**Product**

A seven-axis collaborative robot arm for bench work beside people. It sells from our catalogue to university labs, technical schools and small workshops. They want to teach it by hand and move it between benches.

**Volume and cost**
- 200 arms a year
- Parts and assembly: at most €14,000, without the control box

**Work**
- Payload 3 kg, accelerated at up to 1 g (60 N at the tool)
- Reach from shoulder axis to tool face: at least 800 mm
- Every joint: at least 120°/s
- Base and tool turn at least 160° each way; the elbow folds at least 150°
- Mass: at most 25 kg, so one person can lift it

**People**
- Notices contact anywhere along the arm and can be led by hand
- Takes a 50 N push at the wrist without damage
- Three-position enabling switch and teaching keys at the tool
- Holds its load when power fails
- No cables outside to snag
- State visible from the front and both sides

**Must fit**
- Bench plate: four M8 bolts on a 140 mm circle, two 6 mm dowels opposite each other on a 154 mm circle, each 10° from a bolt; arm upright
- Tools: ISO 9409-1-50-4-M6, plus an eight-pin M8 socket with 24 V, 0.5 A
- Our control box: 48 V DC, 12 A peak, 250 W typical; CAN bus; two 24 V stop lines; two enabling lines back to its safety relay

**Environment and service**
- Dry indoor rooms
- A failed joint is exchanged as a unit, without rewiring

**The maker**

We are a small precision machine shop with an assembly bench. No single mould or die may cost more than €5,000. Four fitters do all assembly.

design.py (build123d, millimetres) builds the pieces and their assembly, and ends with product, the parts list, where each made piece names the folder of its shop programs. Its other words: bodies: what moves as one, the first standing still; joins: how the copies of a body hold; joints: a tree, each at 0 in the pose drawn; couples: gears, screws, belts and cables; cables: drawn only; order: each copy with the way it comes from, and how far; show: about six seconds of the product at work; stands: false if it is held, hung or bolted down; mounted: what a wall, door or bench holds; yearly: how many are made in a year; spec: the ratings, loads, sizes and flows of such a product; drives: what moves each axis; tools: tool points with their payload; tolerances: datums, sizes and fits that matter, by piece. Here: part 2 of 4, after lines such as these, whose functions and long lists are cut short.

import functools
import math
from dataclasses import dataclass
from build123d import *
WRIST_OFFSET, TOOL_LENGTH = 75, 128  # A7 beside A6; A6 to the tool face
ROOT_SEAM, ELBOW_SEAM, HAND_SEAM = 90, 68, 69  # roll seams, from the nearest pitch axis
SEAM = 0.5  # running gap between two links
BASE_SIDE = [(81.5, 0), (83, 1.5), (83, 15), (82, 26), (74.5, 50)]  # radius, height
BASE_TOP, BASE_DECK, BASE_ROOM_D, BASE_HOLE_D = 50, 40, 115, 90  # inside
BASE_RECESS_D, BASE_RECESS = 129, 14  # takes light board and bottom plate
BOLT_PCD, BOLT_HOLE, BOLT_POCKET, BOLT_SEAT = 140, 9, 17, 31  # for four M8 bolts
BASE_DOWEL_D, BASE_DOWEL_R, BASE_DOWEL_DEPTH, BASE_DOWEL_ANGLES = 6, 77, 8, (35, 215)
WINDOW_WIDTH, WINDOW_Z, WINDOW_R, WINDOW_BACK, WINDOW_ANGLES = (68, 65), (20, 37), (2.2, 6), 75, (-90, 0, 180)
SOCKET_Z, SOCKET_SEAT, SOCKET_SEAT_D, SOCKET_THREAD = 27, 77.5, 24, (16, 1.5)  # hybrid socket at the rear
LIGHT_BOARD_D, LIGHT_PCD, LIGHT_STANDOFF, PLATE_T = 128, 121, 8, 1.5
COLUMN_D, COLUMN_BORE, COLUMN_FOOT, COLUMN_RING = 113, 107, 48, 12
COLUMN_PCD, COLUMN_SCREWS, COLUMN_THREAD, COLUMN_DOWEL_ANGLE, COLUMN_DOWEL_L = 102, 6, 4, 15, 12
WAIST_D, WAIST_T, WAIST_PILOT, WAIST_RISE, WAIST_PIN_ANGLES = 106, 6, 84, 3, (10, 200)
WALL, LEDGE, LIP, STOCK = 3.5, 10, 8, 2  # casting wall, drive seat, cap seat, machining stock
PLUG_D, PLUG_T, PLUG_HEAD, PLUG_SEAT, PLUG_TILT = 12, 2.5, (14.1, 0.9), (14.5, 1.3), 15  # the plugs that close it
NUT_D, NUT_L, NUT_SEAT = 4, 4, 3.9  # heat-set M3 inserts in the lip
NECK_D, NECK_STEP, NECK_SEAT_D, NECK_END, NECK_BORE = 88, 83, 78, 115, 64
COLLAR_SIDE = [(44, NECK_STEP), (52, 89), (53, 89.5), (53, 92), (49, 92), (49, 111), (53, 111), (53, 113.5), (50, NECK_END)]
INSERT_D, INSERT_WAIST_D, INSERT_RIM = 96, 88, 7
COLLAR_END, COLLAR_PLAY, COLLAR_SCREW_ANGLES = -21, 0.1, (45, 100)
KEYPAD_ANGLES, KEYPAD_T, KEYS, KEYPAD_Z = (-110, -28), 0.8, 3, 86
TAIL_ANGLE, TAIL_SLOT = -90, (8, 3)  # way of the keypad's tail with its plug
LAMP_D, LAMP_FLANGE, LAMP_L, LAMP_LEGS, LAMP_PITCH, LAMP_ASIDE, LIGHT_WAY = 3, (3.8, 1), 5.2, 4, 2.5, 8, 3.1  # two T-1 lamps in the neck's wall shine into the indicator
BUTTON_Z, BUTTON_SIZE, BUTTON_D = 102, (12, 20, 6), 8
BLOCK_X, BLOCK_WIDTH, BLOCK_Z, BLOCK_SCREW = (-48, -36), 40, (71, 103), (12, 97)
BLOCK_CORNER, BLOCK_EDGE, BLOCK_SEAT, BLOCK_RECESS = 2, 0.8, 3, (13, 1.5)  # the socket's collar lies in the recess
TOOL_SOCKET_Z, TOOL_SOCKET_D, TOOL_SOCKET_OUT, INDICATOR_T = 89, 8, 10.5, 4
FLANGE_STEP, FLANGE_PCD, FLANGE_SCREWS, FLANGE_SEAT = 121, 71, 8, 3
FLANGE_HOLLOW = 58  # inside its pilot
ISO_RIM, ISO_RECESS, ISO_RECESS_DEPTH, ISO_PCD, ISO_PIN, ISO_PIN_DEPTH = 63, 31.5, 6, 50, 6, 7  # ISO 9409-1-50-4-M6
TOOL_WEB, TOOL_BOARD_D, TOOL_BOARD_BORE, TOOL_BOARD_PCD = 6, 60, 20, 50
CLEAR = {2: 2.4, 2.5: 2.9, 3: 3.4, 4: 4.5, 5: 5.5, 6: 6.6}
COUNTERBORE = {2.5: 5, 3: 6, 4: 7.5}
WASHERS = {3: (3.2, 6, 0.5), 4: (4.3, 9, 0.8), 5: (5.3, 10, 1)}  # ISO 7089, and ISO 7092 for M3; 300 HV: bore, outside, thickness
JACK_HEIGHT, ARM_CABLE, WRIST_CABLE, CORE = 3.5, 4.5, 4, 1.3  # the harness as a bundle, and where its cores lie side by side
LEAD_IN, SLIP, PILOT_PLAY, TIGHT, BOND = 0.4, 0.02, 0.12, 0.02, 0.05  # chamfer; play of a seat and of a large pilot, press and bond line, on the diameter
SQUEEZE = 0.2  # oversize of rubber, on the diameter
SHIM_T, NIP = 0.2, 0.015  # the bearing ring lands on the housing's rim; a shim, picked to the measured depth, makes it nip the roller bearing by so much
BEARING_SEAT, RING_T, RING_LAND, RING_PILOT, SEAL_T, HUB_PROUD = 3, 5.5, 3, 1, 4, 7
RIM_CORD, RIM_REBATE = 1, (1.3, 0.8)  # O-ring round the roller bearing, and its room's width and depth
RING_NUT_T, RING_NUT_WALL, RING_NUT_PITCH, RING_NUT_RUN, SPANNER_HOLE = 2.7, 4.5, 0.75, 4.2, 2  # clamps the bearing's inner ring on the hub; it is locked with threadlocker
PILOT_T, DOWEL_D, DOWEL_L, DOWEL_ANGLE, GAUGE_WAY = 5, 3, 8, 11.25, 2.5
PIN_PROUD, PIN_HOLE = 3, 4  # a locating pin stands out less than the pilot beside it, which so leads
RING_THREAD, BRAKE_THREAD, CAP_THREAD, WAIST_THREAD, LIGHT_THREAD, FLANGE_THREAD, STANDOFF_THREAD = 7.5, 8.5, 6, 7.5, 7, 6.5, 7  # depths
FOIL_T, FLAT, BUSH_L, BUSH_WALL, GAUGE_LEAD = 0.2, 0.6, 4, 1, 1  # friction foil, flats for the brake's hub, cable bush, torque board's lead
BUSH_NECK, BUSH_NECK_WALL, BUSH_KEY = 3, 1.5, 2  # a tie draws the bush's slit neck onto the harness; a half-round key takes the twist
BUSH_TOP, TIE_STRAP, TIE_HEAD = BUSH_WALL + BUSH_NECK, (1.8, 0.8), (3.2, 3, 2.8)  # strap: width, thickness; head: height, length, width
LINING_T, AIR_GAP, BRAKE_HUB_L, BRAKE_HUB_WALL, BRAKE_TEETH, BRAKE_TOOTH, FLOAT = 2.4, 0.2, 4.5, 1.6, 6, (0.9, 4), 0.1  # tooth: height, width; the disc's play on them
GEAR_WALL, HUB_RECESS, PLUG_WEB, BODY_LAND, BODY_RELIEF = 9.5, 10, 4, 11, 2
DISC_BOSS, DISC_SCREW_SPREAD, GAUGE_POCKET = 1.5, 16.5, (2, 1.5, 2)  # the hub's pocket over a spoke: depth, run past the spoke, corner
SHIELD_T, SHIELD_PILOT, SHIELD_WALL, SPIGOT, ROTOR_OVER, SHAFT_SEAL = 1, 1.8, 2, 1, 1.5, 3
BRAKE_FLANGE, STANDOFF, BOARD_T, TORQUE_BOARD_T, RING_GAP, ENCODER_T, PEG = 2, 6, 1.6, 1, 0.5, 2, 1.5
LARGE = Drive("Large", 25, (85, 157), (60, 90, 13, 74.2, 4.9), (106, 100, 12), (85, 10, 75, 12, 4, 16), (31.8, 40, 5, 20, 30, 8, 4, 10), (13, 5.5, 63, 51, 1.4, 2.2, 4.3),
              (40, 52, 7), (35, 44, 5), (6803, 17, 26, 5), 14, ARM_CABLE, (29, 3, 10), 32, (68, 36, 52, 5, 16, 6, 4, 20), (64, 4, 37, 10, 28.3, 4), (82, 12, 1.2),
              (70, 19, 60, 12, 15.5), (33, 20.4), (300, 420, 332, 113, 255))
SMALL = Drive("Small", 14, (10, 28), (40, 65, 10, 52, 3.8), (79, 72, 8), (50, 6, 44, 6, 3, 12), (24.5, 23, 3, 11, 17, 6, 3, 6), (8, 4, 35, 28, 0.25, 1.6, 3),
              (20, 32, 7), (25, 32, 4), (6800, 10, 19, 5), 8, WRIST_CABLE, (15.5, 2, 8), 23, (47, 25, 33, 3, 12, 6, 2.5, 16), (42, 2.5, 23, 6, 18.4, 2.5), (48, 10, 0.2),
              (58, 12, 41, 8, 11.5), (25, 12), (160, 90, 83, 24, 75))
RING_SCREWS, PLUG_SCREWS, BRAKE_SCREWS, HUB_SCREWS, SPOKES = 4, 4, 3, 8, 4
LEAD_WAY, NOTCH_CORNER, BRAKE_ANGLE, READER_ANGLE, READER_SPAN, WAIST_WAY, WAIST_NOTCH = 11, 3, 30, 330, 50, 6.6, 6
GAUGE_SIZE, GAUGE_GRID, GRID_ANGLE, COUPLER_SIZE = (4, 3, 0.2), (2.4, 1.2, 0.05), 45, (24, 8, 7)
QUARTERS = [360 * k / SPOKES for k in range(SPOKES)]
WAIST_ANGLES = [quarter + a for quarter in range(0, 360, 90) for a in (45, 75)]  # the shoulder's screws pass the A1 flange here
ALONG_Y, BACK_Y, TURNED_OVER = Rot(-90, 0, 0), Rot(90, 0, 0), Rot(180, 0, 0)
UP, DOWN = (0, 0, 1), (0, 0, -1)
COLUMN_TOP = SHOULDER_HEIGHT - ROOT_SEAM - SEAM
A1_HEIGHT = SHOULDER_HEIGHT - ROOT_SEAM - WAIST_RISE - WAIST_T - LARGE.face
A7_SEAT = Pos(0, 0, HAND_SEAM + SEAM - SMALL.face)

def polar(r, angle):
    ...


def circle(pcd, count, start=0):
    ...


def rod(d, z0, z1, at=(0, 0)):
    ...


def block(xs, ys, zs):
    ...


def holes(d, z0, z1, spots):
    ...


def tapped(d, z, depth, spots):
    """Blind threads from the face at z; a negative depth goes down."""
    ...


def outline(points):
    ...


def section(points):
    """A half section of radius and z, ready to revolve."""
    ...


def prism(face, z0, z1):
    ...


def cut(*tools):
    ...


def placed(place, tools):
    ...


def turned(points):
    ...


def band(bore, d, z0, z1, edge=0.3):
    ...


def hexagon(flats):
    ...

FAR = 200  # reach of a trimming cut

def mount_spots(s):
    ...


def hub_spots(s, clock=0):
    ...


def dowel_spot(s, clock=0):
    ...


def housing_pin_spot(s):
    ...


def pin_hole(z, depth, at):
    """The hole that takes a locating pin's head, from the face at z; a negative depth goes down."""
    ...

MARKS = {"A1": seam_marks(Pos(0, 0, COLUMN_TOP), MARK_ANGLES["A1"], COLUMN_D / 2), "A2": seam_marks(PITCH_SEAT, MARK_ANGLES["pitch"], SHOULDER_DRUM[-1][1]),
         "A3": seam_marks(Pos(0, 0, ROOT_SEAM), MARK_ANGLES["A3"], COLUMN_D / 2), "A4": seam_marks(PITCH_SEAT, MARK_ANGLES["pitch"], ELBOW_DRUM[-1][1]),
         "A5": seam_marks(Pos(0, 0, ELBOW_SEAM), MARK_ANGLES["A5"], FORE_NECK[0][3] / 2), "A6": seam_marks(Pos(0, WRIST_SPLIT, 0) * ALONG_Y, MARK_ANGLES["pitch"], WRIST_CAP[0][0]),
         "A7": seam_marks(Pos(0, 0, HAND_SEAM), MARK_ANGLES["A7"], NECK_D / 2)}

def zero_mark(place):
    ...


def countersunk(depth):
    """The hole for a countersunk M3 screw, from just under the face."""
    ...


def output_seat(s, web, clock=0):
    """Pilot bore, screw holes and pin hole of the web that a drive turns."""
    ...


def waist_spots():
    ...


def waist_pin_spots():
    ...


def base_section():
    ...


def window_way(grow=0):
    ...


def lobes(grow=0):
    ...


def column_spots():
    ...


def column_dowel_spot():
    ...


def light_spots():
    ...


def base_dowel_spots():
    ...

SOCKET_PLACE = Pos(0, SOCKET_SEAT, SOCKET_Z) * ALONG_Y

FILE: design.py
def make_base_flange():
    with BuildPart() as base:
        revolve(section(base_section()), Axis.Z)
        extrude(lobes(), BASE_DECK, dir=(0, 0, 1), mode=Mode.SUBTRACT)
        with BuildSketch(Plane.XY.offset(BOLT_SEAT)):
            with PolarLocations(BOLT_PCD / 2 + 10, 4, 45):
                SlotCenterToCenter(20, BOLT_POCKET)
        extrude(amount=BASE_TOP, mode=Mode.SUBTRACT)
        cut(holes(BOLT_HOLE, 0, BOLT_SEAT, circle(BOLT_PCD, 4, 45)), holes(CLEAR[COLUMN_THREAD], BASE_DECK, COLUMN_FOOT, column_spots()))
        cut(holes(WAIST_WAY, BASE_DECK, COLUMN_FOOT, waist_spots()), rod(DOWEL_D - TIGHT, BASE_DECK, COLUMN_FOOT, column_dowel_spot()))
        cut(holes(BASE_DOWEL_D, 0, BASE_DOWEL_DEPTH, base_dowel_spots()), tapped(3, BASE_RECESS, LIGHT_THREAD, light_spots()))
        cut([Rot(0, 0, a) * window_way() for a in WINDOW_ANGLES])
        cut(placed(SOCKET_PLACE, [rod(SOCKET_SEAT_D, 0, 10), rod(SOCKET_THREAD[0], 0, -10)]))
    return base.part


def make_window():
    with BuildPart() as window:
        revolve(section([(WINDOW_BACK, BASE_SIDE[2][1]), *BASE_SIDE[2:-1], (BASE_SIDE[-1][0] + 2.5, BASE_TOP - 8), (WINDOW_BACK, BASE_TOP - 8)]), Axis.Z)
        add(window_way(-BOND), mode=Mode.INTERSECT)
    return window.part


def bottom_plan():
    with BuildSketch() as plan:
        Circle(BASE_RECESS_D / 2 - 0.5)
        add(lobes(-0.5))
        with Locations(*light_spots()):
            Circle(CLEAR[3] / 2, mode=Mode.SUBTRACT)
    return plan.sketch


def make_bottom_plate():
    with BuildPart() as plate:
        extrude(bottom_plan(), PLATE_T, dir=(0, 0, 1))
    return plate.part


def column_section():
    r, ledge, way = COLUMN_D / 2, A1_HEIGHT - LEDGE, COLUMN_BORE / 2
    ring, seat = COLUMN_FOOT + COLUMN_RING, LARGE.body / 2
    return [(seat + 0.5, COLUMN_FOOT, LEAD_IN), (r, COLUMN_FOOT, LEAD_IN), (r, COLUMN_TOP, 0.3), (way, COLUMN_TOP, LEAD_IN), (way, A1_HEIGHT),
            (seat, A1_HEIGHT, LEAD_IN), (seat, ledge), (way, ledge), (way, ring), (seat + 0.5, ring)]


def make_column():
    with BuildPart() as column:
        revolve(section(column_section()), Axis.Z)
        cut(holes(COLUMN_THREAD, COLUMN_FOOT, COLUMN_FOOT + COLUMN_RING, column_spots()), holes(WAIST_WAY, COLUMN_FOOT, A1_HEIGHT, waist_spots()))
        cut(holes(3, A1_HEIGHT, A1_HEIGHT - LEDGE, mount_spots(LARGE)), zero_mark(MARKS["A1"][0]))
        cut(pin_hole(A1_HEIGHT, -PIN_HOLE, housing_pin_spot(LARGE)), pin_hole(COLUMN_FOOT, COLUMN_RING, column_dowel_spot()))
    return column.part


WAIST_TOP = LARGE.face + WAIST_RISE + WAIST_T


def waist_section():
    z0, rim, top, pilot = LARGE.face, LARGE.face + WAIST_RISE, WAIST_TOP, (WAIST_PILOT - PILOT_PLAY) / 2
    return [(LARGE.hub[1] / 2, z0, LEAD_IN), (pilot + 2, z0, LEAD_IN), (pilot + 2, rim), (WAIST_D / 2, rim, LEAD_IN), (WAIST_D / 2, top, LEAD_IN), (pilot, top),
            (pilot, top + PILOT_T, LEAD_IN), (pilot - 4, top + PILOT_T), (pilot - 4, z0 + WAIST_T), (LARGE.hub[1] / 2, z0 + WAIST_T, LEAD_IN)]


def make_waist_plate():
    with BuildPart() as plate:
        revolve(section(waist_section()), Axis.Z)
        cut(output_seat(LARGE, WAIST_T)[1:], holes(CLEAR[3], LARGE.face, WAIST_TOP, waist_spots()), holes(DOWEL_D - TIGHT, LARGE.face, WAIST_TOP, waist_pin_spots()))
    return plate.part


# ------------------------------------------------------------------ tool end
def neck_section():
    z0, pilot = HAND_SEAM + SEAM, SMALL.hub[1] / 2
    return [(pilot, z0, LEAD_IN), (NECK_D / 2, z0, 0.3), (NECK_D / 2, NECK_STEP), (NECK_SEAT_D / 2, NECK_STEP), (NECK_SEAT_D / 2, NECK_END, LEAD_IN),
            (NECK_BORE / 2, NECK_END, LEAD_IN), (NECK_BORE / 2, z0 + TOOL_WEB), (pilot, z0 + TOOL_WEB, LEAD_IN)]


def flange_spots():
    return circle(FLANGE_PCD, FLANGE_SCREWS, 180 / FLANGE_SCREWS)


FLANGE_PIN = (FLANGE_PCD / 2, 0)


def tool_board_spots():
    return circle(TOOL_BOARD_PCD, 3, BRAKE_ANGLE)


def radial(angle, r, z):
    """A place on a round face; z looks outward."""
    return Rot(0, 0, angle) * Pos(r, 0, z) * Rot(0, 90, 0)


def collar_screw_places():
    return [radial(a, COLLAR_SIDE[4][0] - 0.2, BUTTON_Z) for a in COLLAR_SCREW_ANGLES]


def block_screw_places(x):
    return [Pos(x, side * BLOCK_SCREW[0], BLOCK_SCREW[1]) * Rot(0, -90, 0) for side in (-1, 1)]


def lamp_places(x):
    return [Pos(x, side * LAMP_ASIDE, BLOCK_Z[1] + INDICATOR_T / 2) * Rot(0, -90, 0) for side in (-1, 1)]


LAMP_X = LAMP_FLANGE[1] - math.sqrt((NECK_BORE / 2) ** 2 - (LAMP_ASIDE + LAMP_FLANGE[0] / 2) ** 2)  # its flange stops on the neck's bore


def neck_ways():
    """Holes for the socket's lead, for the button's lead with its plug, and for the indicator's lamps."""
    return [(radial(180, -BLOCK_X[1], TOOL_SOCKET_Z), 6), (radial(0, NECK_SEAT_D / 2, BUTTON_Z), BUTTON_D), *((place, LIGHT_WAY) for place in lamp_places(BLOCK_X[1]))]


def tail_place(r):
    """Where the keypad's tail passes a round face; x runs along its slot."""
    return radial(TAIL_ANGLE, r, KEYPAD_Z) * Rot(0, 0, 90)


def tail_way():
    with BuildSketch() as plan:
        SlotOverall(*TAIL_SLOT)
    return tail_place(NECK_BORE / 2) * prism(plan.face(), -2, 25)


def make_tool_neck():
    z0 = HAND_SEAM + SEAM
    with BuildPart() as neck:
        revolve(section(neck_section()), Axis.Z)
        cut(placed(A7_SEAT, output_seat(SMALL, TOOL_WEB)[1:]), holes(2.5, z0, z0 + TOOL_WEB, tool_board_spots()), tapped(2.5, NECK_END, -FLANGE_THREAD, flange_spots()))
        cut(block((BLOCK_X[1], -FAR), (-FAR, FAR), (BLOCK_Z[0], NECK_END)))
        cut([place * rod(3, 0, -20) for place in collar_screw_places()], [place * rod(2.5, 0, -9) for place in block_screw_places(BLOCK_X[1])])
        cut([place * rod(d, 0, -15) for place, d in neck_ways()], tail_way())
        cut(rod(DOWEL_D - TIGHT, NECK_END, NECK_END + PIN_PROUD - DOWEL_L, FLANGE_PIN), zero_mark(MARKS["A7"][1]))
    return neck.part


def collar_section():
    bore = (NECK_SEAT_D + COLLAR_PLAY) / 2
    return [(bore, NECK_STEP, LEAD_IN), *COLLAR_SIDE, (bore, NECK_END, LEAD_IN)]


def make_collar():
    with BuildPart() as collar:
        revolve(section(collar_section()), Axis.Z)
        cut(block((COLLAR_END, -FAR), (-FAR, FAR), (0, FAR)), radial(0, 30, BUTTON_Z) * rod(BUTTON_D, 0, 30), tail_way())
        cut([place * countersunk(12) for place in collar_screw_places()])
    return collar.part


def make_collar_insert():
    bore, rim, waist, z0, z1 = (NECK_SEAT_D + BOND) / 2, INSERT_D / 2, INSERT_WAIST_D / 2, NECK_STEP + INSERT_RIM, NECK_END - INSERT_RIM
    with BuildPart() as insert:
        revolve(section([(bore, NECK_STEP), (rim, NECK_STEP, 3.5), (rim, z0), (waist, z0), (waist, z1), (rim, z1), (rim, NECK_END, 3.5), (bore, NECK_END)]), Axis.Z)
        add(block((COLLAR_END - BOND, -FAR), (BLOCK_WIDTH / 2 + 0.2, FAR), (0, FAR)), mode=Mode.INTERSECT)
    return insert.part


TOOL_SOCKET_PLACE = radial(180, -BLOCK_X[0] - BLOCK_RECESS[1], TOOL_SOCKET_Z)


def make_connector_block():
    with BuildPart() as body:
        add(block(BLOCK_X, (-BLOCK_WIDTH / 2, BLOCK_WIDTH / 2), BLOCK_Z))
        fillet(body.edges().filter_by(Axis.X), BLOCK_CORNER)
        chamfer(body.faces().sort_by(Axis.X)[0].edges(), BLOCK_EDGE)
        cut(placed(TOOL_SOCKET_PLACE, [rod(TOOL_SOCKET_D, 0, -20), rod(BLOCK_RECESS[0], 0, BLOCK_RECESS[1])]))
        cut([place * tool for place in block_screw_places(BLOCK_X[0]) for tool in (rod(CLEAR[2.5], 0, -FAR), rod(COUNTERBORE[2.5], 0, -BLOCK_SEAT))])
    return body.part


def make_indicator():
    with BuildPart() as bar:
        add(block((BLOCK_X[0] + 2, BLOCK_X[1]), (-BLOCK_WIDTH / 2, BLOCK_WIDTH / 2), (BLOCK_Z[1], BLOCK_Z[1] + INDICATOR_T)))
        chamfer(bar.edges().filter_by(Axis.Y).group_by(Axis.Z)[-1].sort_by(Axis.X)[0], 2)
    return bar.part


def flange_section():
    pilot, floor = (NECK_BORE - PILOT_PLAY) / 2, TOOL_LENGTH - ISO_RECESS_DEPTH
    return [(0, NECK_END), (FLANGE_HOLLOW / 2, NECK_END), (FLANGE_HOLLOW / 2, NECK_END - PILOT_T), (pilot, NECK_END - PILOT_T, LEAD_IN), (pilot, NECK_END),
            (NECK_SEAT_D / 2 + 0.5, NECK_END, LEAD_IN), (NECK_SEAT_D / 2 + 0.5, FLANGE_STEP, 0.8),
            (ISO_RIM / 2, FLANGE_STEP), (ISO_RIM / 2, TOOL_LENGTH, 0.8), (ISO_RECESS / 2, TOOL_LENGTH, LEAD_IN), (ISO_RECESS / 2, floor), (0, floor)]


def make_tool_flange():
    with BuildPart() as flange:
        revolve(section(flange_section()), Axis.Z)
        cut(holes(6, NECK_END, TOOL_LENGTH, circle(ISO_PCD, 4, 45)), rod(ISO_PIN, TOOL_LENGTH - ISO_PIN_DEPTH, TOOL_LENGTH, (ISO_PCD / 2, 0)), pin_hole(NECK_END, PIN_HOLE, FLANGE_PIN))
        cut(holes(CLEAR[2.5], NECK_END, FLANGE_STEP, flange_spots()), holes(COUNTERBORE[2.5], NECK_END + FLANGE_SEAT, FLANGE_STEP, flange_spots()))
    return flange.part


# ------------------------------------------------------------------ made pieces of a drive
def ring_spots(s):
    return circle(s.flange[1], RING_SCREWS, 180 / s.flange[2])


def spline_spots(s):
    return circle(s.spline[2], s.spline[3])


def cup_spots(s):
    return circle(s.cup[4], s.cup[5])


def disc_spots(s):
    return [polar(s.hub[2] / 2, quarter + 45 + side * DISC_SCREW_SPREAD) for quarter in QUARTERS for side in (-1, 1)]


def disc_dowel_spots(s):
    return circle(s.hub[2], SPOKES, 45)


def spanner_spots(s):
    return circle(s.bearing[0] + RING_NUT_WALL, 4)


def plug_screw_spots(s):
    return circle(s.plug[0], PLUG_SCREWS)


def brake_spots(s):
    return circle(s.brake_pcd, BRAKE_SCREWS, BRAKE_ANGLE)


def board_spots(s):
    return circle(s.board[2], BRAKE_SCREWS, BRAKE_ANGLE)


WAIST_NOTCH_R = LARGE.body / 2 + WAIST_NOTCH / 2 + 0.1


def waist_notches(s):
    """The way of the shoulder's screws past the large flange."""
    notch = rod(WAIST_NOTCH, 0, s.face, (WAIST_NOTCH_R, 0)) + block((WAIST_NOTCH_R, FAR), (-WAIST_NOTCH / 2, WAIST_NOTCH / 2), (0, s.face))
    return [Rot(0, 0, angle) * notch for angle in WAIST_ANGLES if s is LARGE]


def body_relief(s):
    """The body is thinned between its pilot and its rear land."""
    body, ramp = (s.body - PILOT_PLAY) / 2, 3 * BODY_RELIEF
    return [(body, s.rear + BODY_LAND), (body - BODY_RELIEF, s.rear + BODY_LAND + ramp), (body - BODY_RELIEF, -BODY_LAND - ramp), (body, -BODY_LAND)]


def housing_section(s, relieved=True):
    r, gear, seat, body = s.flange[0] / 2, s.spline[0] / 2, (s.rotor_bearing[1] + SLIP) / 2, (s.body - PILOT_PLAY) / 2
    teeth, stack, stop = round(s.teeth / 2 + 0.5, 1), s.stack_z + s.motor[0], gear - s.motor[5] + 1
    race, (wide, deep) = s.bearing[1] / 2, RIM_REBATE
    return [(body, s.rear, LEAD_IN), *(body_relief(s) if relieved else []), (body, 0), (r, 0, LEAD_IN), (r, s.rim, LEAD_IN),
            (race + wide, s.rim), (race + wide, s.rim - deep), (race, s.rim - deep, 0.3), (race, BEARING_SEAT),
            (max(gear + 0.8, s.bearing[3] / 2 + 2), BEARING_SEAT), (gear + 0.3, BEARING_SEAT - 1.5), (gear + 0.3, s.spline_z + s.spline[1] + 1), (gear, s.spline_z + s.spline[1]),
            (gear, s.spline_z), (teeth, s.spline_z), (teeth, s.spline_z - 1), (seat, s.spline_z - 1, LEAD_IN), (seat, s.bearing_z), (seat - 2, s.bearing_z),
            (seat - 2, s.wall_z), (stop, s.wall_z), (stop, stack), (gear + BOND / 2, stack), (gear + BOND / 2, s.rear, LEAD_IN)]


def make_drive_housing(s):
    with BuildPart() as housing:
        revolve(section(housing_section(s)), Axis.Z)
        cut(holes(CLEAR[3], 0, s.front, mount_spots(s)), tapped(3, s.rim, -RING_THREAD, ring_spots(s)), waist_notches(s))
        cut(holes(s.spline[4], s.wall_z, s.spline_z, spline_spots(s)), tapped(2.5, s.rear, BRAKE_THREAD, brake_spots(s)))
        cut(rod(DOWEL_D - TIGHT, 0, s.rim, housing_pin_spot(s)))
    return housing.part


def shield_section(s):
    """One bore takes the rotor's rear bearing and centres the brake."""
    bore, pilot, rim = (s.rear_bearing[1] + SLIP) / 2, (s.spline[0] - SLIP) / 2, s.body / 2 - 0.2
    boss, plate, top = s.rear_bearing[1] / 2 + SHIELD_WALL, s.rear + SHIELD_PILOT, s.tail_z + s.rear_bearing[2]
    return [(bore, s.shield_z, 0.3), (rim, s.shield_z), (rim, s.rear), (pilot, s.rear), (pilot, plate, 0.3), (boss, plate), (boss, top), (bore, top, 0.3)]


def lead_way(s):
    """Outline of the notch through which the motor's leads and the harness pass."""
    half, out = LEAD_WAY / 2, s.body / 2 + 5
    return [(-half, out), (-half, s.notch_y, -NOTCH_CORNER), (half, s.notch_y, -NOTCH_CORNER), (half, out)]


def make_end_shield(s):
    with BuildPart() as shield:
        revolve(section(shield_section(s)), Axis.Z)
        cut(holes(CLEAR[2.5], s.shield_z, s.rear, brake_spots(s)), prism(outline(lead_way(s)), s.shield_z, s.rear + SHIELD_PILOT))
    return shield.part


def ring_section(s):
    z, r, boss, seal = s.front, s.flange[0] / 2, s.flange[1] / 2 - 3.5, s.hub[0] / 2 + SEAL_T
    pilot, clamp = s.bearing[1] / 2 + SLIP, z + SHIM_T - NIP
    return [(seal, clamp, 0.3), (pilot, clamp), (pilot, s.rim, 0.3), (r, s.rim, LEAD_IN), (r, z + RING_LAND, LEAD_IN), (boss, z + RING_LAND), (boss, z + RING_T, LEAD_IN),
            (seal - 2.5, z + RING_T), (seal - 2.5, z + RING_T - 1), (seal, z + RING_T - 1)]


def make_bearing_ring(s):
    with BuildPart() as ring:
        revolve(section(ring_section(s)), Axis.Z)
        cut(holes(CLEAR[3], s.rim, s.face, mount_spots(s) + ring_spots(s)), waist_notches(s))
    return ring.part


def hub_recess(s):
    return s.hub[2] / 2 - 3.5


def hub_section(s):
    pilot, seat, recess, stop = (s.hub[1] - SLIP) / 2, (s.bearing[0] - SLIP) / 2, hub_recess(s), s.head - BUSH_L
    return [(recess, 0), (seat, 0, 0.6), (seat, s.front), (s.hub[0] / 2, s.front), (s.hub[0] / 2, s.face, 0.8), (pilot, s.face), (pilot, s.head, LEAD_IN),
            (s.tube_bore / 2, s.head), (s.tube_bore / 2, stop), (s.cup[3] / 2, stop), (s.cup[3] / 2, HUB_RECESS, LEAD_IN), (recess, HUB_RECESS)]


def gauge_pocket(s):
    """Outline of the room over one spoke, for its gauge, solder joints and coat."""
    (outer, aside), (_, past, corner) = spoke_slot(s)[0], GAUGE_POCKET
    return [(hub_recess(s) - 5, -aside), (outer + past, -aside, -corner), (outer + past, aside, -corner), (hub_recess(s) - 5, aside)]


def hub_thread(s):
    return s.hub[4] - s.hub[5] + 1.5


def key_spot(s):
    """Of the cable bush's key, across from its slit."""
    return 0, -s.tube_bore / 2

def make_output_hub(s):
    with BuildPart() as hub:
        revolve(section(hub_section(s)), Axis.Z)
        with BuildSketch():
            with PolarLocations(0, SPOKES):
                add(outline(gauge_pocket(s)))
        extrude(amount=GAUGE_POCKET[0], dir=(0, 0, 1), mode=Mode.SUBTRACT)
        cut(tapped(s.hub[3], s.face, -hub_thread(s), hub_spots(s)), rod(DOWEL_D - TIGHT, s.face, s.face + PIN_PROUD - DOWEL_L, dowel_spot(s)))
        cut(holes(CLEAR[s.hub[6]], 0, s.face, disc_spots(s)), holes(COUNTERBORE[s.hub[6]], s.face - s.bore_depth, s.face, disc_spots(s)))
        cut(holes(DOWEL_D - TIGHT, 0, s.cup_z + DOWEL_L, disc_dowel_spots(s)))
        cut(rod(GAUGE_WAY, HUB_RECESS, s.head, (0, s.lead_r)))  # for the torque board's lead
        cut(rod(BUSH_KEY, s.head - BUSH_L, s.head, key_spot(s)))
    return hub.part


def nut_section(s, tooth=0):
    """tooth: what is left in the bore for the thread."""
    bore, r, back = s.bearing[0] / 2 - tooth, s.bearing[0] / 2 + RING_NUT_WALL, BEARING_SEAT - RING_NUT_T
    return [(bore, back, tooth), (r, back, 0.3), (r, BEARING_SEAT, 0.3), (bore, BEARING_SEAT, tooth)]


def make_ring_nut(s):
    with BuildPart() as nut:
        revolve(section(nut_section(s)), Axis.Z)
        cut(holes(SPANNER_HOLE, 0, BEARING_SEAT, spanner_spots(s)))
    return nut.part


def tube_section(s, stock=0):
    """Its thick end stops in the hub, and is the pilot that centres hub, torque disc and flexspline on each other.
    Behind its bearing, the thin end leaves a bond line for the output encoder's ring."""
    end, step = s.head - BUSH_L, s.boss_z - s.cup[2]
    tail, run, pilot = (d / 2 + stock for d in (s.tube - SLIP, s.tube + TIGHT / 2, s.cup[3] - SLIP))
    return [(s.tube_bore / 2, s.tube_z), (tail, s.tube_z, 0.3), (tail, s.brake_z), (run, s.brake_z + LEAD_IN), (run, step - 1.5), (pilot, step), (pilot, end, 0.3), (s.tube_bore / 2, end)]


def make_cable_tube(s):
    with BuildPart() as tube:
        revolve(section(tube_section(s)), Axis.Z)
    return tube.part


def neck_r(s):
    return s.cable / 2 + BUSH_NECK_WALL


def make_cable_bush(s):
    """Grips the harness at each end of the tube. Its slit lets it over the bundle and holds the torque lead; the flange lies on z = 0."""
    r, bore, neck = (s.tube_bore + SQUEEZE) / 2, s.cable / 2, neck_r(s)
    with BuildPart() as bush:
        revolve(section([(bore, -BUSH_L, -BUSH_WALL), (r, -BUSH_L, 0.5), (r, 0), (r + BUSH_WALL, 0), (r + BUSH_WALL, BUSH_WALL), (neck, BUSH_WALL), (neck, BUSH_TOP), (bore, BUSH_TOP, -0.5)]), Axis.Z)
        add(rod(BUSH_KEY, 0.5 - BUSH_L, 0, key_spot(s)))
        cut(block((-GAUGE_LEAD / 2, GAUGE_LEAD / 2), (0, FAR), (-BUSH_L, BUSH_TOP)))
    return bush.part


def disc_section(s):
    bore, centre = s.cup[3] / 2, s.disc[2] / 2 + 0.5
    return [(bore, s.cup_z, 0.3), (s.disc[0] / 2, s.cup_z, 0.3), (s.disc[0] / 2, 0, 0.3), (centre, 0), (centre, DISC_BOSS), (bore, DISC_BOSS, 0.3)]


def spoke_slot(s):
    """Middle line of the slot that frees a quarter of the disc: in along one spoke, round the centre, out along the next."""
    _, _, centre, width, end, slot = s.disc
    aside, r = (width + slot) / 2, (centre + slot) / 2
    inner, outer = (math.sqrt(radius ** 2 - aside ** 2) for radius in (r, end - slot / 2))
    return [(outer, aside), (inner, aside), (aside, inner), (aside, outer)]


def make_torque_disc(s):
    with BuildPart() as disc:
        revolve(section(disc_section(s)), Axis.Z)
        with BuildSketch(Plane.XY.offset(s.cup_z)):
            with PolarLocations(0, SPOKES):
                add(spoke_plan(s))
        extrude(amount=s.disc[1] + DISC_BOSS, mode=Mode.SUBTRACT)
        cut(holes(s.cup[6], s.cup_z, DISC_BOSS, cup_spots(s)), holes(s.hub[6], s.cup_z, 0, disc_spots(s)), holes(DOWEL_D + SLIP, s.cup_z, 0, disc_dowel_spots(s)))
    return disc.part


def spoke_plan(s):
    a, b, c, d = spoke_slot(s)
    with BuildSketch() as plan:
        for middle in (Edge.make_line(a, b), Edge.make_three_point_arc(b, polar(math.hypot(*b), 45), c), Edge.make_line(c, d)):
            SlotArc(middle, s.disc[5])
    return plan.sketch


def shaft_section(s):
    nose, tail, rotor, rear = (s.rotor_bearing[0] + TIGHT / 2) / 2, (s.rear_bearing[0] + TIGHT / 2) / 2, (s.motor[3] - 0.03) / 2, (s.shaft_rear - SLIP) / 2
    front, collar, stop, seat = s.spline_z + 1, s.stack_z + s.motor[0] + ROTOR_OVER, s.tail_z + s.rear_bearing[2], s.brake_z + s.tube_bearing[3]
    step, bore, wide, seal = s.rotor_bearing[0] / 2 + 1.5, s.tube / 2 + 0.5, (s.tube_bearing[2] - TIGHT / 2) / 2, s.tube / 2 + SHAFT_SEAL
    return [(wide, s.brake_z, LEAD_IN), (rear, s.brake_z, LEAD_IN), (rear, s.lining_z), (tail, s.lining_z, 0.3), (tail, stop), (tail + 1, stop), (tail + 1, s.stack_z - ROTOR_OVER),
            (rotor, s.stack_z - ROTOR_OVER, 0.2), (rotor, collar), (s.motor[3] / 2 + 2, collar), (s.motor[3] / 2 + 2, collar + 2), (step, collar + 2), (step, s.bearing_z), (nose, s.bearing_z),
            (nose, front, LEAD_IN), (bore, front), (bore, front - 14), (seal - 1, front - 14), (seal - 1, s.seal_z + SHAFT_SEAL), (seal, s.seal_z + SHAFT_SEAL), (seal, seat, 0.3), (wide, seat)]


def shaft_thread(s):
    return s.plug[2] - PLUG_WEB + 1.5


def brake_flats(s, play=0):
    """What two flats take off the seat of the brake's hub."""
    across = s.shaft_rear / 2 - FLAT - play / 2
    return [block((side * across, side * FAR), (-FAR, FAR), (s.brake_z - 1, s.lining_z)) for side in (-1, 1)]


def make_rotor_shaft(s):
    with BuildPart() as shaft:
        revolve(section(shaft_section(s)), Axis.Z)
        cut(tapped(s.plug[1], s.spline_z + 1, -shaft_thread(s), plug_screw_spots(s)), brake_flats(s, BOND))
    return shaft.part


# ------------------------------------------------------------------ bare boards
def lead_notch(s):
    return s.board[0] / 2 - 7


def jacks(s):
    """Where the sockets sit on a drive board, in the drive's coordinates. Those of the bus open inward, and the motor's toward the notch."""
    r = s.board[0] / 2
    small = {"brake": (11, r - 9), "thermistor": (-11, r - 9), "gauges": (0, -s.board[1] / 2 - 5.5)}
    return {name: polar(r - BUS_INSET, angle) for name, angle in JACK_ANGLES.items()} | {"motor": (0, s.board[4])} | small


JACK_ANGLES, BUS_INSET, JACK_MOUTH = {"in": 330, "out": 210}, 8, 4.2  # the mouth lies so far from a flat socket's middle
LIGHT_JACK = (-22, 0)
TOOL_JACKS = {"in": (0, 21), "socket": (-18, -3), "button": (19, -3), "keypad": (-9, -21), "lamps": (-25, 0)}


def make_board(d, bore, hole=0, spots=(), notch=None, keyway=0, thickness=BOARD_T):
    with BuildPart() as board:
        with BuildSketch():
            Circle(d / 2)
            Circle(bore / 2, mode=Mode.SUBTRACT)
            if spots:
                with Locations(*spots):
                    Circle(hole / 2, mode=Mode.SUBTRACT)
            if notch:
                with Locations((0, notch + 15)):
                    SlotOverall(30, LEAD_WAY, rotation=90, mode=Mode.SUBTRACT)
            if keyway:
                with Locations((0, bore / 2)):
                    Circle(keyway / 2, mode=Mode.SUBTRACT)
        extrude(amount=thickness)
    return board.part


def make_drive_board(s):
    return make_board(s.board[0], s.board[3], 2.7, board_spots(s), lead_notch(s), BUSH_KEY)


def make_torque_board(s):
    return make_board(*s.torque_board, thickness=TORQUE_BOARD_T)


LIGHT_BOARD_BORE = 14


def make_light_board():
    return make_board(LIGHT_BOARD_D, LIGHT_BOARD_BORE, 3.2, light_spots())


def make_tool_board():
    return make_board(TOOL_BOARD_D, TOOL_BOARD_BORE, 2.7, tool_board_spots())


# ------------------------------------------------------------------ bought pieces of a drive
def make_roller_ring(s, outer):
    d, od, width, pitch, roller = s.bearing
    p, h, mid = pitch / 2, roller * 0.707, BEARING_SEAT + width / 2
    if outer:
        return turned([(p + 0.25, BEARING_SEAT), (od / 2, BEARING_SEAT, 0.6), (od / 2, s.front, 0.6), (p + 0.25, s.front), (p + 0.25, mid + h), (p + 0.25 + h, mid), (p + 0.25, mid - h)])
    return turned([(d / 2, BEARING_SEAT, 0.6), (p - 0.25, BEARING_SEAT), (p - 0.25, mid - h), (p, mid - h), (p + h, mid), (p, mid + h), (p - 0.25, mid + h), (p - 0.25, s.front), (d / 2, s.front, 0.6)])


def shim_bore(s):
    return round(s.bearing[3] + 3)


def make_bearing_shim(s):
    return turned(band(shim_bore(s), s.bearing[1] - 0.2, s.front, s.front + SHIM_T, 0))


def make_ball_ring(d, od, width, outer):
    race = d + 0.32 * (od - d)
    return turned(band(race + 0.3, od, 0, width) if outer else band(d, race, 0, width))


def make_lip_seal(s):
    r, z = s.hub[0] / 2, s.front + RING_T - 1
    seat = r + SEAL_T + SQUEEZE / 2
    return turned([(seat, z, 0.4), (r + 1, z), (r - 0.05, z - 2.6), (r - 0.05, z - 3.2), (r + 0.8, z - 3.2), (r + 1.8, z - 1.2), (r + 2.8, z - 1.2), (r + 2.8, z - SEAL_T), (seat, z - SEAL_T)])


def make_shaft_seal(s):
    r, z, seat = s.tube / 2, s.seal_z, s.tube / 2 + SHAFT_SEAL + SQUEEZE / 2
    return turned([(seat, z), (r + 0.6, z), (r - 0.05, z + 2), (r - 0.05, z + 2.5), (r + 0.6, z + 2.5), (r + 1.4, z + 1), (r + 2.1, z + 1), (r + 2.1, z + SHAFT_SEAL), (seat, z + SHAFT_SEAL, 0.3)])


def make_slot_seal(s):
    """Soft potting in one of the torque disc's slots; it keeps the gear's grease from gauges and board."""
    with BuildPart() as seal:
        extrude(spoke_plan(s), s.disc[1], dir=DOWN)
    return seal.part


def gauge_r(s):
    (outer, _), (inner, _) = spoke_slot(s)[:2]
    return (inner + outer) / 2


def make_strain_gauge(hand):
    """Its grid lies across the spoke, to the left (1) or the right (-1), so torque stretches the one hand and shortens the other."""
    (length, width, thick), foil = GAUGE_SIZE, GAUGE_GRID[2]
    with BuildPart() as gauge:
        Box(length, width, thick - foil, align=(Align.CENTER, Align.CENTER, Align.MIN))
        with Locations((0, 0, thick - foil / 2)):
            Box(*GAUGE_GRID, rotation=(0, 0, hand * GRID_ANGLE))
    return gauge.part


def make_circular_spline(s):
    with BuildPart() as ring:  # its fine teeth are drawn as a smooth face
        revolve(section(band(1.002 * s.teeth, s.spline[0], s.spline_z, s.spline_z + s.spline[1], 0.5)), Axis.Z)
        cut(holes(CLEAR[s.spline[4]], s.spline_z, 0, spline_spots(s)))
    return ring.part


def make_flexspline(s):
    r, t, boss, top = 0.4965 * s.teeth, 0.012 * s.teeth, s.cup[1] / 2, s.boss_z - 1
    toothed = s.spline_z + s.spline[1]
    with BuildPart() as cup:
        revolve(section([(s.cup[3] / 2, s.boss_z), (boss, s.boss_z), (boss, top), (r - t / 2, top, 3 * t), (r - t / 2, toothed + t), (r, toothed), (r, s.spline_z), (r - 1.5 * t, s.spline_z),
                         (r - 1.5 * t, top - t, 2.5 * t), (boss, top - t), (boss, s.boss_z - s.cup[2]), (s.cup[3] / 2, s.boss_z - s.cup[2])]), Axis.Z)
        cut(holes(CLEAR[s.cup[6]], s.boss_z, s.boss_z - s.cup[2], cup_spots(s)))
    return cup.part


def make_friction_foil(s):
    with BuildPart() as foil:
        revolve(section(band(s.cup[3] + 0.2, s.disc[2], s.boss_z, s.cup_z, 0)), Axis.Z)
        cut(holes(CLEAR[s.cup[6]], s.boss_z, s.cup_z, cup_spots(s)))
    return foil.part


def make_wave_generator(s):
    z, top, web, nose = s.spline_z, s.spline_z + s.spline[1] - 0.3, s.spline_z + 1 + PLUG_WEB, s.rotor_bearing[0] / 2
    r, balls, ball, recess = 0.475 * s.teeth, 0.41 * s.teeth, 0.07 * s.teeth, s.plug[0] / 2 + s.plug[1] + 0.3
    with BuildPart() as plug:  # the cam is drawn round, without its few tenths of ellipse
        revolve(section([(s.tube / 2 + 0.5, z + 1), (nose + SLIP, z + 1), (nose + SLIP, z - 1), (nose + 1.5, z - 1), (nose + 1.5, z + 0.3), (r, z + 0.3, 0.3), (r, top, 0.3),
                         (balls + 0.6 * ball, top), (balls + 0.6 * ball, top - ball), (balls - 0.6 * ball, top - ball), (balls - 0.6 * ball, top), (recess, top), (recess, web), (s.tube / 2 + 0.5, web)]), Axis.Z)
        with Locations((0, 0, top - 0.8 * ball)):
            with PolarLocations(balls, 23):
                Sphere(ball / 2)
        cut(holes(CLEAR[s.plug[1]], z + 1, web, plug_screw_spots(s)))
    return plug.part


def make_stator(s):
    stack, winding, bore, *_, rim, _ = s.motor
    r, z0, z1, inner = s.spline[0] / 2, s.stack_z, s.stack_z + stack, bore / 2 + 1.3
    with BuildPart() as stator:
        revolve(section([(bore / 2, z0), (inner, z0), (inner, z0 - winding, 1.2), (r - rim, z0 - winding, 1.2), (r - rim, z0), (r, z0, 0.3), (r, z1, 0.3),
                         (r - rim, z1), (r - rim, z1 + winding, 1.2), (inner, z1 + winding, 1.2), (inner, z1), (bore / 2, z1)]), Axis.Z)
        with Locations((0, 0, z0 - winding), (0, 0, z1 + winding)):
            with PolarLocations((r + inner) / 2, 18):
                Box(r - inner + 2, 1, 1.5 * winding, mode=Mode.SUBTRACT)  # between the coils
    return stator.part


def make_rotor(s):
    r = s.motor[2] / 2 - 0.6
    with BuildPart() as rotor:
        revolve(section(band(s.motor[3], 2 * r, s.stack_z - ROTOR_OVER, s.stack_z + s.motor[0] + ROTOR_OVER)), Axis.Z)
        with Locations((0, 0, s.stack_z)):
            with PolarLocations(r, 20):
                Box(3, 0.5, 60, mode=Mode.SUBTRACT)  # between the magnets
    return rotor.part


def peg_spots(s):
    return [polar(s.shaft_rear / 2 + 7.5, READER_ANGLE + side * 0.35 * READER_SPAN) for side in (-1, 1)]


def make_brake(s):
    bore, coil, r, z, spigot = s.shaft_rear / 2 + 3, s.brake[0] / 2, s.body / 2 - 0.2, s.lining_z, s.rear_bearing[1] / 2
    with BuildPart() as brake:
        revolve(section([(bore, s.shield_z + SPIGOT), (spigot, s.shield_z + SPIGOT, 0.2), (spigot, s.shield_z), (r, s.shield_z), (r, z), (coil, z), (coil, s.brake_z, 0.5),
                         (bore, s.brake_z), (bore, z - LINING_T - AIR_GAP), (coil - 6.5, z - LINING_T - AIR_GAP), (coil - 6.5, z), (bore, z)]), Axis.Z)
        cut(holes(CLEAR[2.5], s.shield_z, z, brake_spots(s)), holes(2.5, s.brake_z, s.brake_z + STANDOFF_THREAD, board_spots(s)))
        cut(holes(PEG + SLIP, s.brake_z, s.brake_z + PEG + 0.5, peg_spots(s)), prism(outline(lead_way(s)), s.brake_z, s.shield_z))
    return brake.part


def brake_spline(s, play=0):
    """Outline of the brake's toothed hub."""
    root, (high, wide) = s.shaft_rear / 2 + BRAKE_HUB_WALL, BRAKE_TOOTH
    with BuildSketch() as plan:
        Circle(root + play / 2)
        with PolarLocations(root, BRAKE_TEETH):
            Rectangle(2 * high + play, wide + play)
    return plan.sketch


def make_brake_hub(s):
    with BuildPart() as hub:
        extrude(Pos(0, 0, s.lining_z) * brake_spline(s), BRAKE_HUB_L, dir=DOWN)
        cut(rod(s.shaft_rear, s.lining_z, s.lining_z - BRAKE_HUB_L) - brake_flats(s))
    return hub.part


def make_brake_disc(s):
    """It floats on the hub's teeth, so the springs press it onto the fixed plate and both linings grip; drawn released."""
    with BuildPart() as disc:
        with BuildSketch(Plane.XY.offset(s.lining_z - AIR_GAP / 2)):
            Circle(s.brake[0] / 2 - 7)
            add(brake_spline(s, FLOAT), mode=Mode.SUBTRACT)
        extrude(amount=-LINING_T)
    return disc.part


def make_motor_ring(s):
    r, z = s.shaft_rear / 2, s.brake_z
    return turned([(r, z + 3), (r + 2, z + 3), (r + 2, z - RING_GAP), (r + 5, z - RING_GAP), (r + 5, z - RING_GAP - ENCODER_T), (r - 1, z - RING_GAP - ENCODER_T), (r - 1, z), (r, z)])


def make_output_ring(s):
    """Its collar stops on the tube bearing's inner ring."""
    bore, r, z = s.tube / 2, s.shaft_rear / 2 - 1.75, s.brake_z - RING_GAP
    return turned([(bore, s.brake_z), (bore + 1, s.brake_z), (bore + 1, z), (r, z), (r, z - ENCODER_T), (bore, z - ENCODER_T)])


def make_encoder_reader(s):
    """Its foot stands on the brake, where two pegs centre it under the rings."""
    inner, foot = s.board[1] / 2 + 0.5, s.shaft_rear / 2 + 5.5
    with BuildPart() as reader:
        revolve(Rot(0, 0, READER_ANGLE - READER_SPAN / 2) * section([(inner, s.board_z), (foot + 4, s.board_z), (foot + 4, s.brake_z), (foot, s.brake_z), (foot, s.tube_z), (inner, s.tube_z)]), Axis.Z, READER_SPAN)
        add(holes(PEG, s.brake_z, s.brake_z + PEG, peg_spots(s)))
    return reader.part


# ------------------------------------------------------------------ other bought pieces
HEADS = {2: (3.8, 1.5), 2.5: (4.5, 2), 3: (5.5, 2.5), 4: (7, 3), 5: (8.5, 4)}  # ISO 4762: head, key
BUTTON_HEADS = {2.5: (4.7, 1.4, 1.5), 3: (5.7, 1.65, 2)}  # ISO 7380: head, height, key
STANDOFFS = {2.5: (5, STANDOFF, 4.5), 3: (5.5, LIGHT_STANDOFF, 6)}  # flats, length, thread's depth; the studs are 6 long


def make_screw(d, length):
    head, key = HEADS[d]
    with BuildPart() as screw:
        revolve(section([(0, -length), (d / 2, -length, 0.12 * d), (d / 2, 0), (head / 2, 0), (head / 2, d, 0.1 * d), (0, d)]), Axis.Z)
        cut(prism(hexagon(key), 0.45 * d, d))
    return screw.part


def make_button_screw(d, length):
    head, high, key = BUTTON_HEADS[d]
    with BuildPart() as screw:
        revolve(section([(0, -length), (d / 2, -length, 0.12 * d), (d / 2, 0), (head / 2, 0), (head / 2, 0.15 * high), (0.4 * head, 0.6 * high), (0.22 * head, high), (0, high)]), Axis.Z)
        cut(prism(hexagon(key), 0.4 * high, high))
    return screw.part


def make_sunk_screw(length):
    with BuildPart() as screw:
        revolve(section([(0, -length), (1.5, -length, 0.3), (1.5, -1.86), (3.36, 0), (0, 0)]), Axis.Z)
        cut(prism(hexagon(2), -1.3, 0))
    return screw.part


def make_standoff(d):
    flats, length, depth = STANDOFFS[d]
    with BuildPart() as standoff:
        extrude(hexagon(flats), length, dir=(0, 0, 1))
        add(rod(d, -6, 0))
        cut(rod(d, length - depth, length))
    return standoff.part


def make_washer(d):
    bore, outside, thick = WASHERS[d]
    return turned(band(bore, outside, 0, thick, 0))


def make_cable_tie(s):
    """Drawn tight round a bush's neck, with its tail cut off."""
    (wide, thick), (high, length, across), r = TIE_STRAP, TIE_HEAD, neck_r(s) - SQUEEZE / 2
    with BuildPart() as tie:
        Cylinder(r + thick, wide)
        add(block((r, r + high), (-length / 2, length / 2), (-across / 2, across / 2)))
        Cylinder(r, across, mode=Mode.SUBTRACT)
    return tie.part


def make_lamp():
    (flange, thick), r = LAMP_FLANGE, LAMP_D / 2
    with BuildPart() as lamp:
        revolve(section([(0, 0), (flange / 2, 0), (flange / 2, thick), (r, thick), (r, LAMP_L, 0.1 - r), (0, LAMP_L)]), Axis.Z)
        with GridLocations(LAMP_PITCH, 0, 2, 1):
            Box(0.5, 0.5, LAMP_LEGS, align=(Align.CENTER, Align.CENTER, Align.MAX))
    return lamp.part


def make_dowel(length):
    return turned([(0, 0), (DOWEL_D / 2, 0, 0.3), (DOWEL_D / 2, length, 0.3), (0, length)])


def make_locating_pin():
    """Its head stands on z = 0, and is relieved along x, so it only clocks what a pilot centres."""
    r = DOWEL_D / 2
    with BuildPart() as pin:
        revolve(section([(0, PIN_PROUD - DOWEL_L), (r, PIN_PROUD - DOWEL_L, 0.3), (r, PIN_PROUD, 0.6), (0, PIN_PROUD)]), Axis.Z)
        cut(rod(2 * DOWEL_D, 0, PIN_PROUD) - prism(outline([(0.8 * r, 0), (0, 1.4 * r), (-0.8 * r, 0), (0, -1.4 * r)]), 0, PIN_PROUD))
    return pin.part


def make_threaded_insert():
    return turned(band(3, NUT_D, -NUT_L, 0, 0))


def make_plug():
    r, (head, high) = (PLUG_D + SQUEEZE) / 2, PLUG_HEAD
    with BuildPart() as plug:
        revolve(section([(0, -PLUG_T), (r, -PLUG_T, 0.4), (r, 0), (head / 2, 0), (head / 2, high, 0.3), (0, high)]), Axis.Z)
        cut(block((-1.5, 1.5), (r + 0.2, head), (0, high)))  # to pry it out by
    return plug.part


def make_coupler():
    """A mated pair of in-line plugs, in the clip that sticks on z = 0."""
    with BuildPart() as pair:
        Box(*COUPLER_SIZE, align=(Align.CENTER, Align.CENTER, Align.MIN))
        fillet(pair.edges().filter_by(Axis.X).group_by(Axis.Z)[-1], 2)
    return pair.part


def make_socket(thread, inside, collar, nose, length):
    """A round panel socket; its collar lies on z = 0."""
    with BuildPart() as socket:
        revolve(section([(0, -inside), (thread / 2, -inside, 0.4), (thread / 2, 0), (nose / 2, length / 5), (nose / 2, length, 0.4), (nose / 2 - 1.2, length), (nose / 2 - 1.2, length - 2), (0, length - 2)]), Axis.Z)
        extrude(hexagon(collar), length / 5, dir=(0, 0, 1))
        cut(holes(nose / 12, length - 5, length, circle(nose * 0.45, 8)))
    return socket.part


def make_keypad():
    (r0, z0), (r1, z1) = COLLAR_SIDE[:2]
    along = Vector(r1 - r0, z1 - z0).normalized()
    a, b, out = Vector(r0, z0) + along, Vector(r1, z1) - along, Vector(along.Y, -along.X) * KEYPAD_T
    first, span = KEYPAD_ANGLES[0], KEYPAD_ANGLES[1] - KEYPAD_ANGLES[0]
    strip = lambda lift: section([(p.X, p.Y) for p in (a + out * lift, b + out * lift, b + out * (1 + lift), a + out * (1 + lift))])
    with BuildPart() as pad:
        revolve(Rot(0, 0, first) * strip(0), Axis.Z, span)
        for k in range(1, KEYS):
            revolve(Rot(0, 0, first + span * k / KEYS - 0.5) * strip(0.5), Axis.Z, 1, mode=Mode.SUBTRACT)
    return pad.part


def make_button():
    (high, wide, out), r = BUTTON_SIZE, COLLAR_SIDE[4][0]
    with BuildPart() as button:
        add(block((r - 3, r + out), (-wide / 2, wide / 2), (BUTTON_Z - high / 2, BUTTON_Z + high / 2)))
        fillet(button.edges().filter_by(Axis.X), 2)
        cut(rod(2 * r, 0, FAR))
        add(radial(0, NECK_SEAT_D / 2 + 0.5, BUTTON_Z) * rod(BUTTON_D - BOND, 0, 11))
    return button.part


# ------------------------------------------------------------------ copies, joins and order
PLACES, BODIES, JOINS, JOINTS, COUPLES, DRIVES, CABLES = {}, {"base": []}, [], [], [], [], []
TUBES = {}  # each axis's run of the harness through its drive, from the board to the hub
SILVER, DARK = "#c9cbd3 satin paint", "#4b4d5f paint"


def point(place, *at):
    return [round(v, 3) for v in (place * Pos(*at)).position]


def way(place, direction=UP):
    return [round(v, 6) for v in (place * Pos(*direction)).position - place.position]


def put(piece, body, *places):
    """Adds copies of a piece to a body, and gives their names."""
    known = PLACES.setdefault(piece, [])
    names = [f"{piece}-{len(known) + k + 1}" for k in range(len(places))]
    known.extend(places)
    BODIES.setdefault(body, []).extend(names)
    return names


def join(kind, first, second):
    JOINS.extend([a, b, kind] for a in first for b in second)


def step(names, place, direction=UP, travel=160):
    return {"put": names, "from": way(place, direction), "travel": travel}


def group(name, steps, place, direction=UP, travel=160):
    """Steps that build something aside and then put it in."""
    return [{"group": name, "steps": steps}, step(["@" + name], place, direction, travel)]


def screws(d, length, body, place, z, spots, direction=UP, travel=160, kind="Screw"):
    """The step that drives a ring of screws whose heads bear at z. Those that carry the arm are class 12.9; all go in with threadlocker."""
    turn = Rot(0, 0, 0) if direction == UP else TURNED_OVER
    return step(put(f"{kind} M{d}x{length}", body, *[place * Pos(*at, z) * turn for at in spots]), place, direction, travel)


def washered(d, length, body, place, z, spots, direction=UP):
    """The steps that drive a ring of screws whose washers bear at z. Each washer is captive on its screw."""
    steps = []
    for at in spots:
        seat = place * Pos(*at, z) * (Pos() if direction == UP else TURNED_OVER)
        screw, washer = put(f"Screw M{d}x{length}", body, seat * Pos(0, 0, WASHERS[d][2])), put(f"Washer M{d}", body, seat)
        steps += group(screw[0] + " with washer", [{"put": screw}, step(washer, seat, DOWN, 20)], seat)
    return steps


def cable(d, colour, *runs):
    """runs: a body, a place, and the points in that place's coordinates."""
    CABLES.append({"d": d, "finish": f"{colour} rubber", "through": [[body, point(place, *at)] for body, place, points in runs for at in points]})


def pins(body, place, z, spots, direction=UP):
    """Locating pins that stand out of the face at z, each with its relief toward the pilot."""
    turn = Rot(0, 0, 0) if direction == UP else TURNED_OVER
    return put("Locating pin", body, *[place * Pos(x, y, z) * Rot(0, 0, math.degrees(math.atan2(y, x))) * turn for x, y in spots])


def over_board(s, points):
    """Spots with their heights over a drive's board, as points of the drive."""
    return [(x, y, s.back_z - high) for x, y, high in points]


def flat_end(s, at, body, name, *lead_up):
    """The end of a length of harness: its cores lie side by side from the bundle to a socket of the bus. Gives the run that ends the bundle."""
    mouth = s.board[0] / 2 - BUS_INSET - JACK_MOUTH
    points = over_board(s, [*lead_up, *((*polar(mouth - back, JACK_ANGLES[name]), high) for back, high in ((4, 1.7), (0, 1.1)))])
    cable(CORE, "orange", (body, at, points))
    return body, at, points[:1]


def wire_drive(axis, s, at, out, carrier, driven, clock, name):
    """The leads of one drive, and its length of the harness, which starts at the socket of that name."""
    coil, notch, sockets = s.brake[0] / 2, lead_notch(s), jacks(s)
    winding, sleeve = s.stack_z - s.motor[1], (-3, coil - 2.9)
    cable(s.motor[6], "red", (carrier, at, [(*sleeve, winding), (*sleeve, s.brake_z)]))
    cable(CORE, "red", (carrier, at, [(*sleeve, s.brake_z), *over_board(s, [(-2, notch + 4.5, -2), (-1.3, notch + 2.5, 1.4), (-0.5, notch - 1.5, 2.5), (0, s.board[4] + JACK_MOUTH, 1.1)])]))
    for d, colour, start, side, socket in ((1.2, "blue", [(6.5, coil - 2, s.brake_z)], 1, "brake"),
                                           (1, "white", [(0, coil - 4.4, z) for z in (winding, s.lining_z, s.brake_z + 3, s.brake_z)], -1, "thermistor")):
        x, y = sockets[socket]
        cable(d, colour, (carrier, at, [*start, *over_board(s, [(4.3 * side, notch + 5.5, -1.5), (4.3 * side, notch + 5, 3), (5.5 * side, notch + 3.5, 6.3), (8.3 * side, notch + 0.7, 7.3), (x - 0.6 * side, y + 0.6, 5.8), (x, y, JACK_HEIGHT)])]))

    # The two tied bushes grip bundle and torque lead. Between them both wind loosely round each other, and take all of the twist.
    lead_r, sway, sweep = (s.cable + GAUGE_LEAD) / 2, min((s.tube_bore - s.cable) / 2 - GAUGE_LEAD - 0.4, 1.5), 180 + (-clock) % 360
    front, rear, jack = s.head - BUSH_L, s.back_z + BUSH_L, sockets["gauges"][1]
    winds = [(90 + clock + sweep * k / 9, front + (rear - front) * k / 9, math.sin(math.pi * k / 9) ** 2) for k in range(10)]
    lead, bundle = [(*polar(lead_r, angle), z) for angle, z, _ in winds], [(*polar(sway * share, angle + 180), z) for angle, z, share in winds]
    land, bow = (0, sum(s.torque_board) / 4 - 1, DISC_BOSS + TORQUE_BOARD_T), (s.lead_r - lead_r) / 2
    over_bush = [(0, lead_r + bow + y, s.head + BUSH_TOP + z * 3 / bow) for y, z in circle(2 * bow, 8)[:5]]
    to_jack = [(0, -lead_r, 0), (0, -lead_r, BUSH_TOP), (0, -lead_r - 1.2, BUSH_TOP + 2.6), (0, (jack - lead_r) / 2, BUSH_TOP + 3.6), (0, jack + 1.2, BUSH_TOP + 2.6), (0, jack, JACK_HEIGHT)]
    cable(GAUGE_LEAD, "yellow", (driven, out, [land, (0, s.lead_r, HUB_RECESS - 1), (0, s.lead_r, s.head - 3), *over_bush, (0, lead_r, s.head)]),
          (driven, at, lead[:5]), (carrier, at, [*lead[5:], *over_board(s, to_jack)]))
    for quarter in QUARTERS:
        rim = s.torque_board[0] / 2
        cable(0.4, "red", (driven, out * Rot(0, 0, quarter), [(gauge_r(s), 0, GAUGE_SIZE[2]), (gauge_r(s) - 0.7, 0, 1.1), (rim + 0.3, 0, DISC_BOSS), (rim + 0.2, 0, DISC_BOSS + TORQUE_BOARD_T + 0.3), (rim - 1.3, 0, DISC_BOSS + TORQUE_BOARD_T + 0.2)]))
    flat_end(s, at, carrier, name, *((*polar(r, JACK_ANGLES[name]), BUSH_TOP + high) for r, high in ((0, 0), (1.2, 2.7), (4.2, 3.9), (7.6, 2.5))))
    TUBES[axis] = [(carrier, at, [(0, 0, s.back_z - BUSH_TOP), (0, 0, s.back_z), *bundle[:4:-1]]), (driven, at, [*bundle[4::-1], (0, 0, s.head), (0, 0, s.head + BUSH_TOP)])]
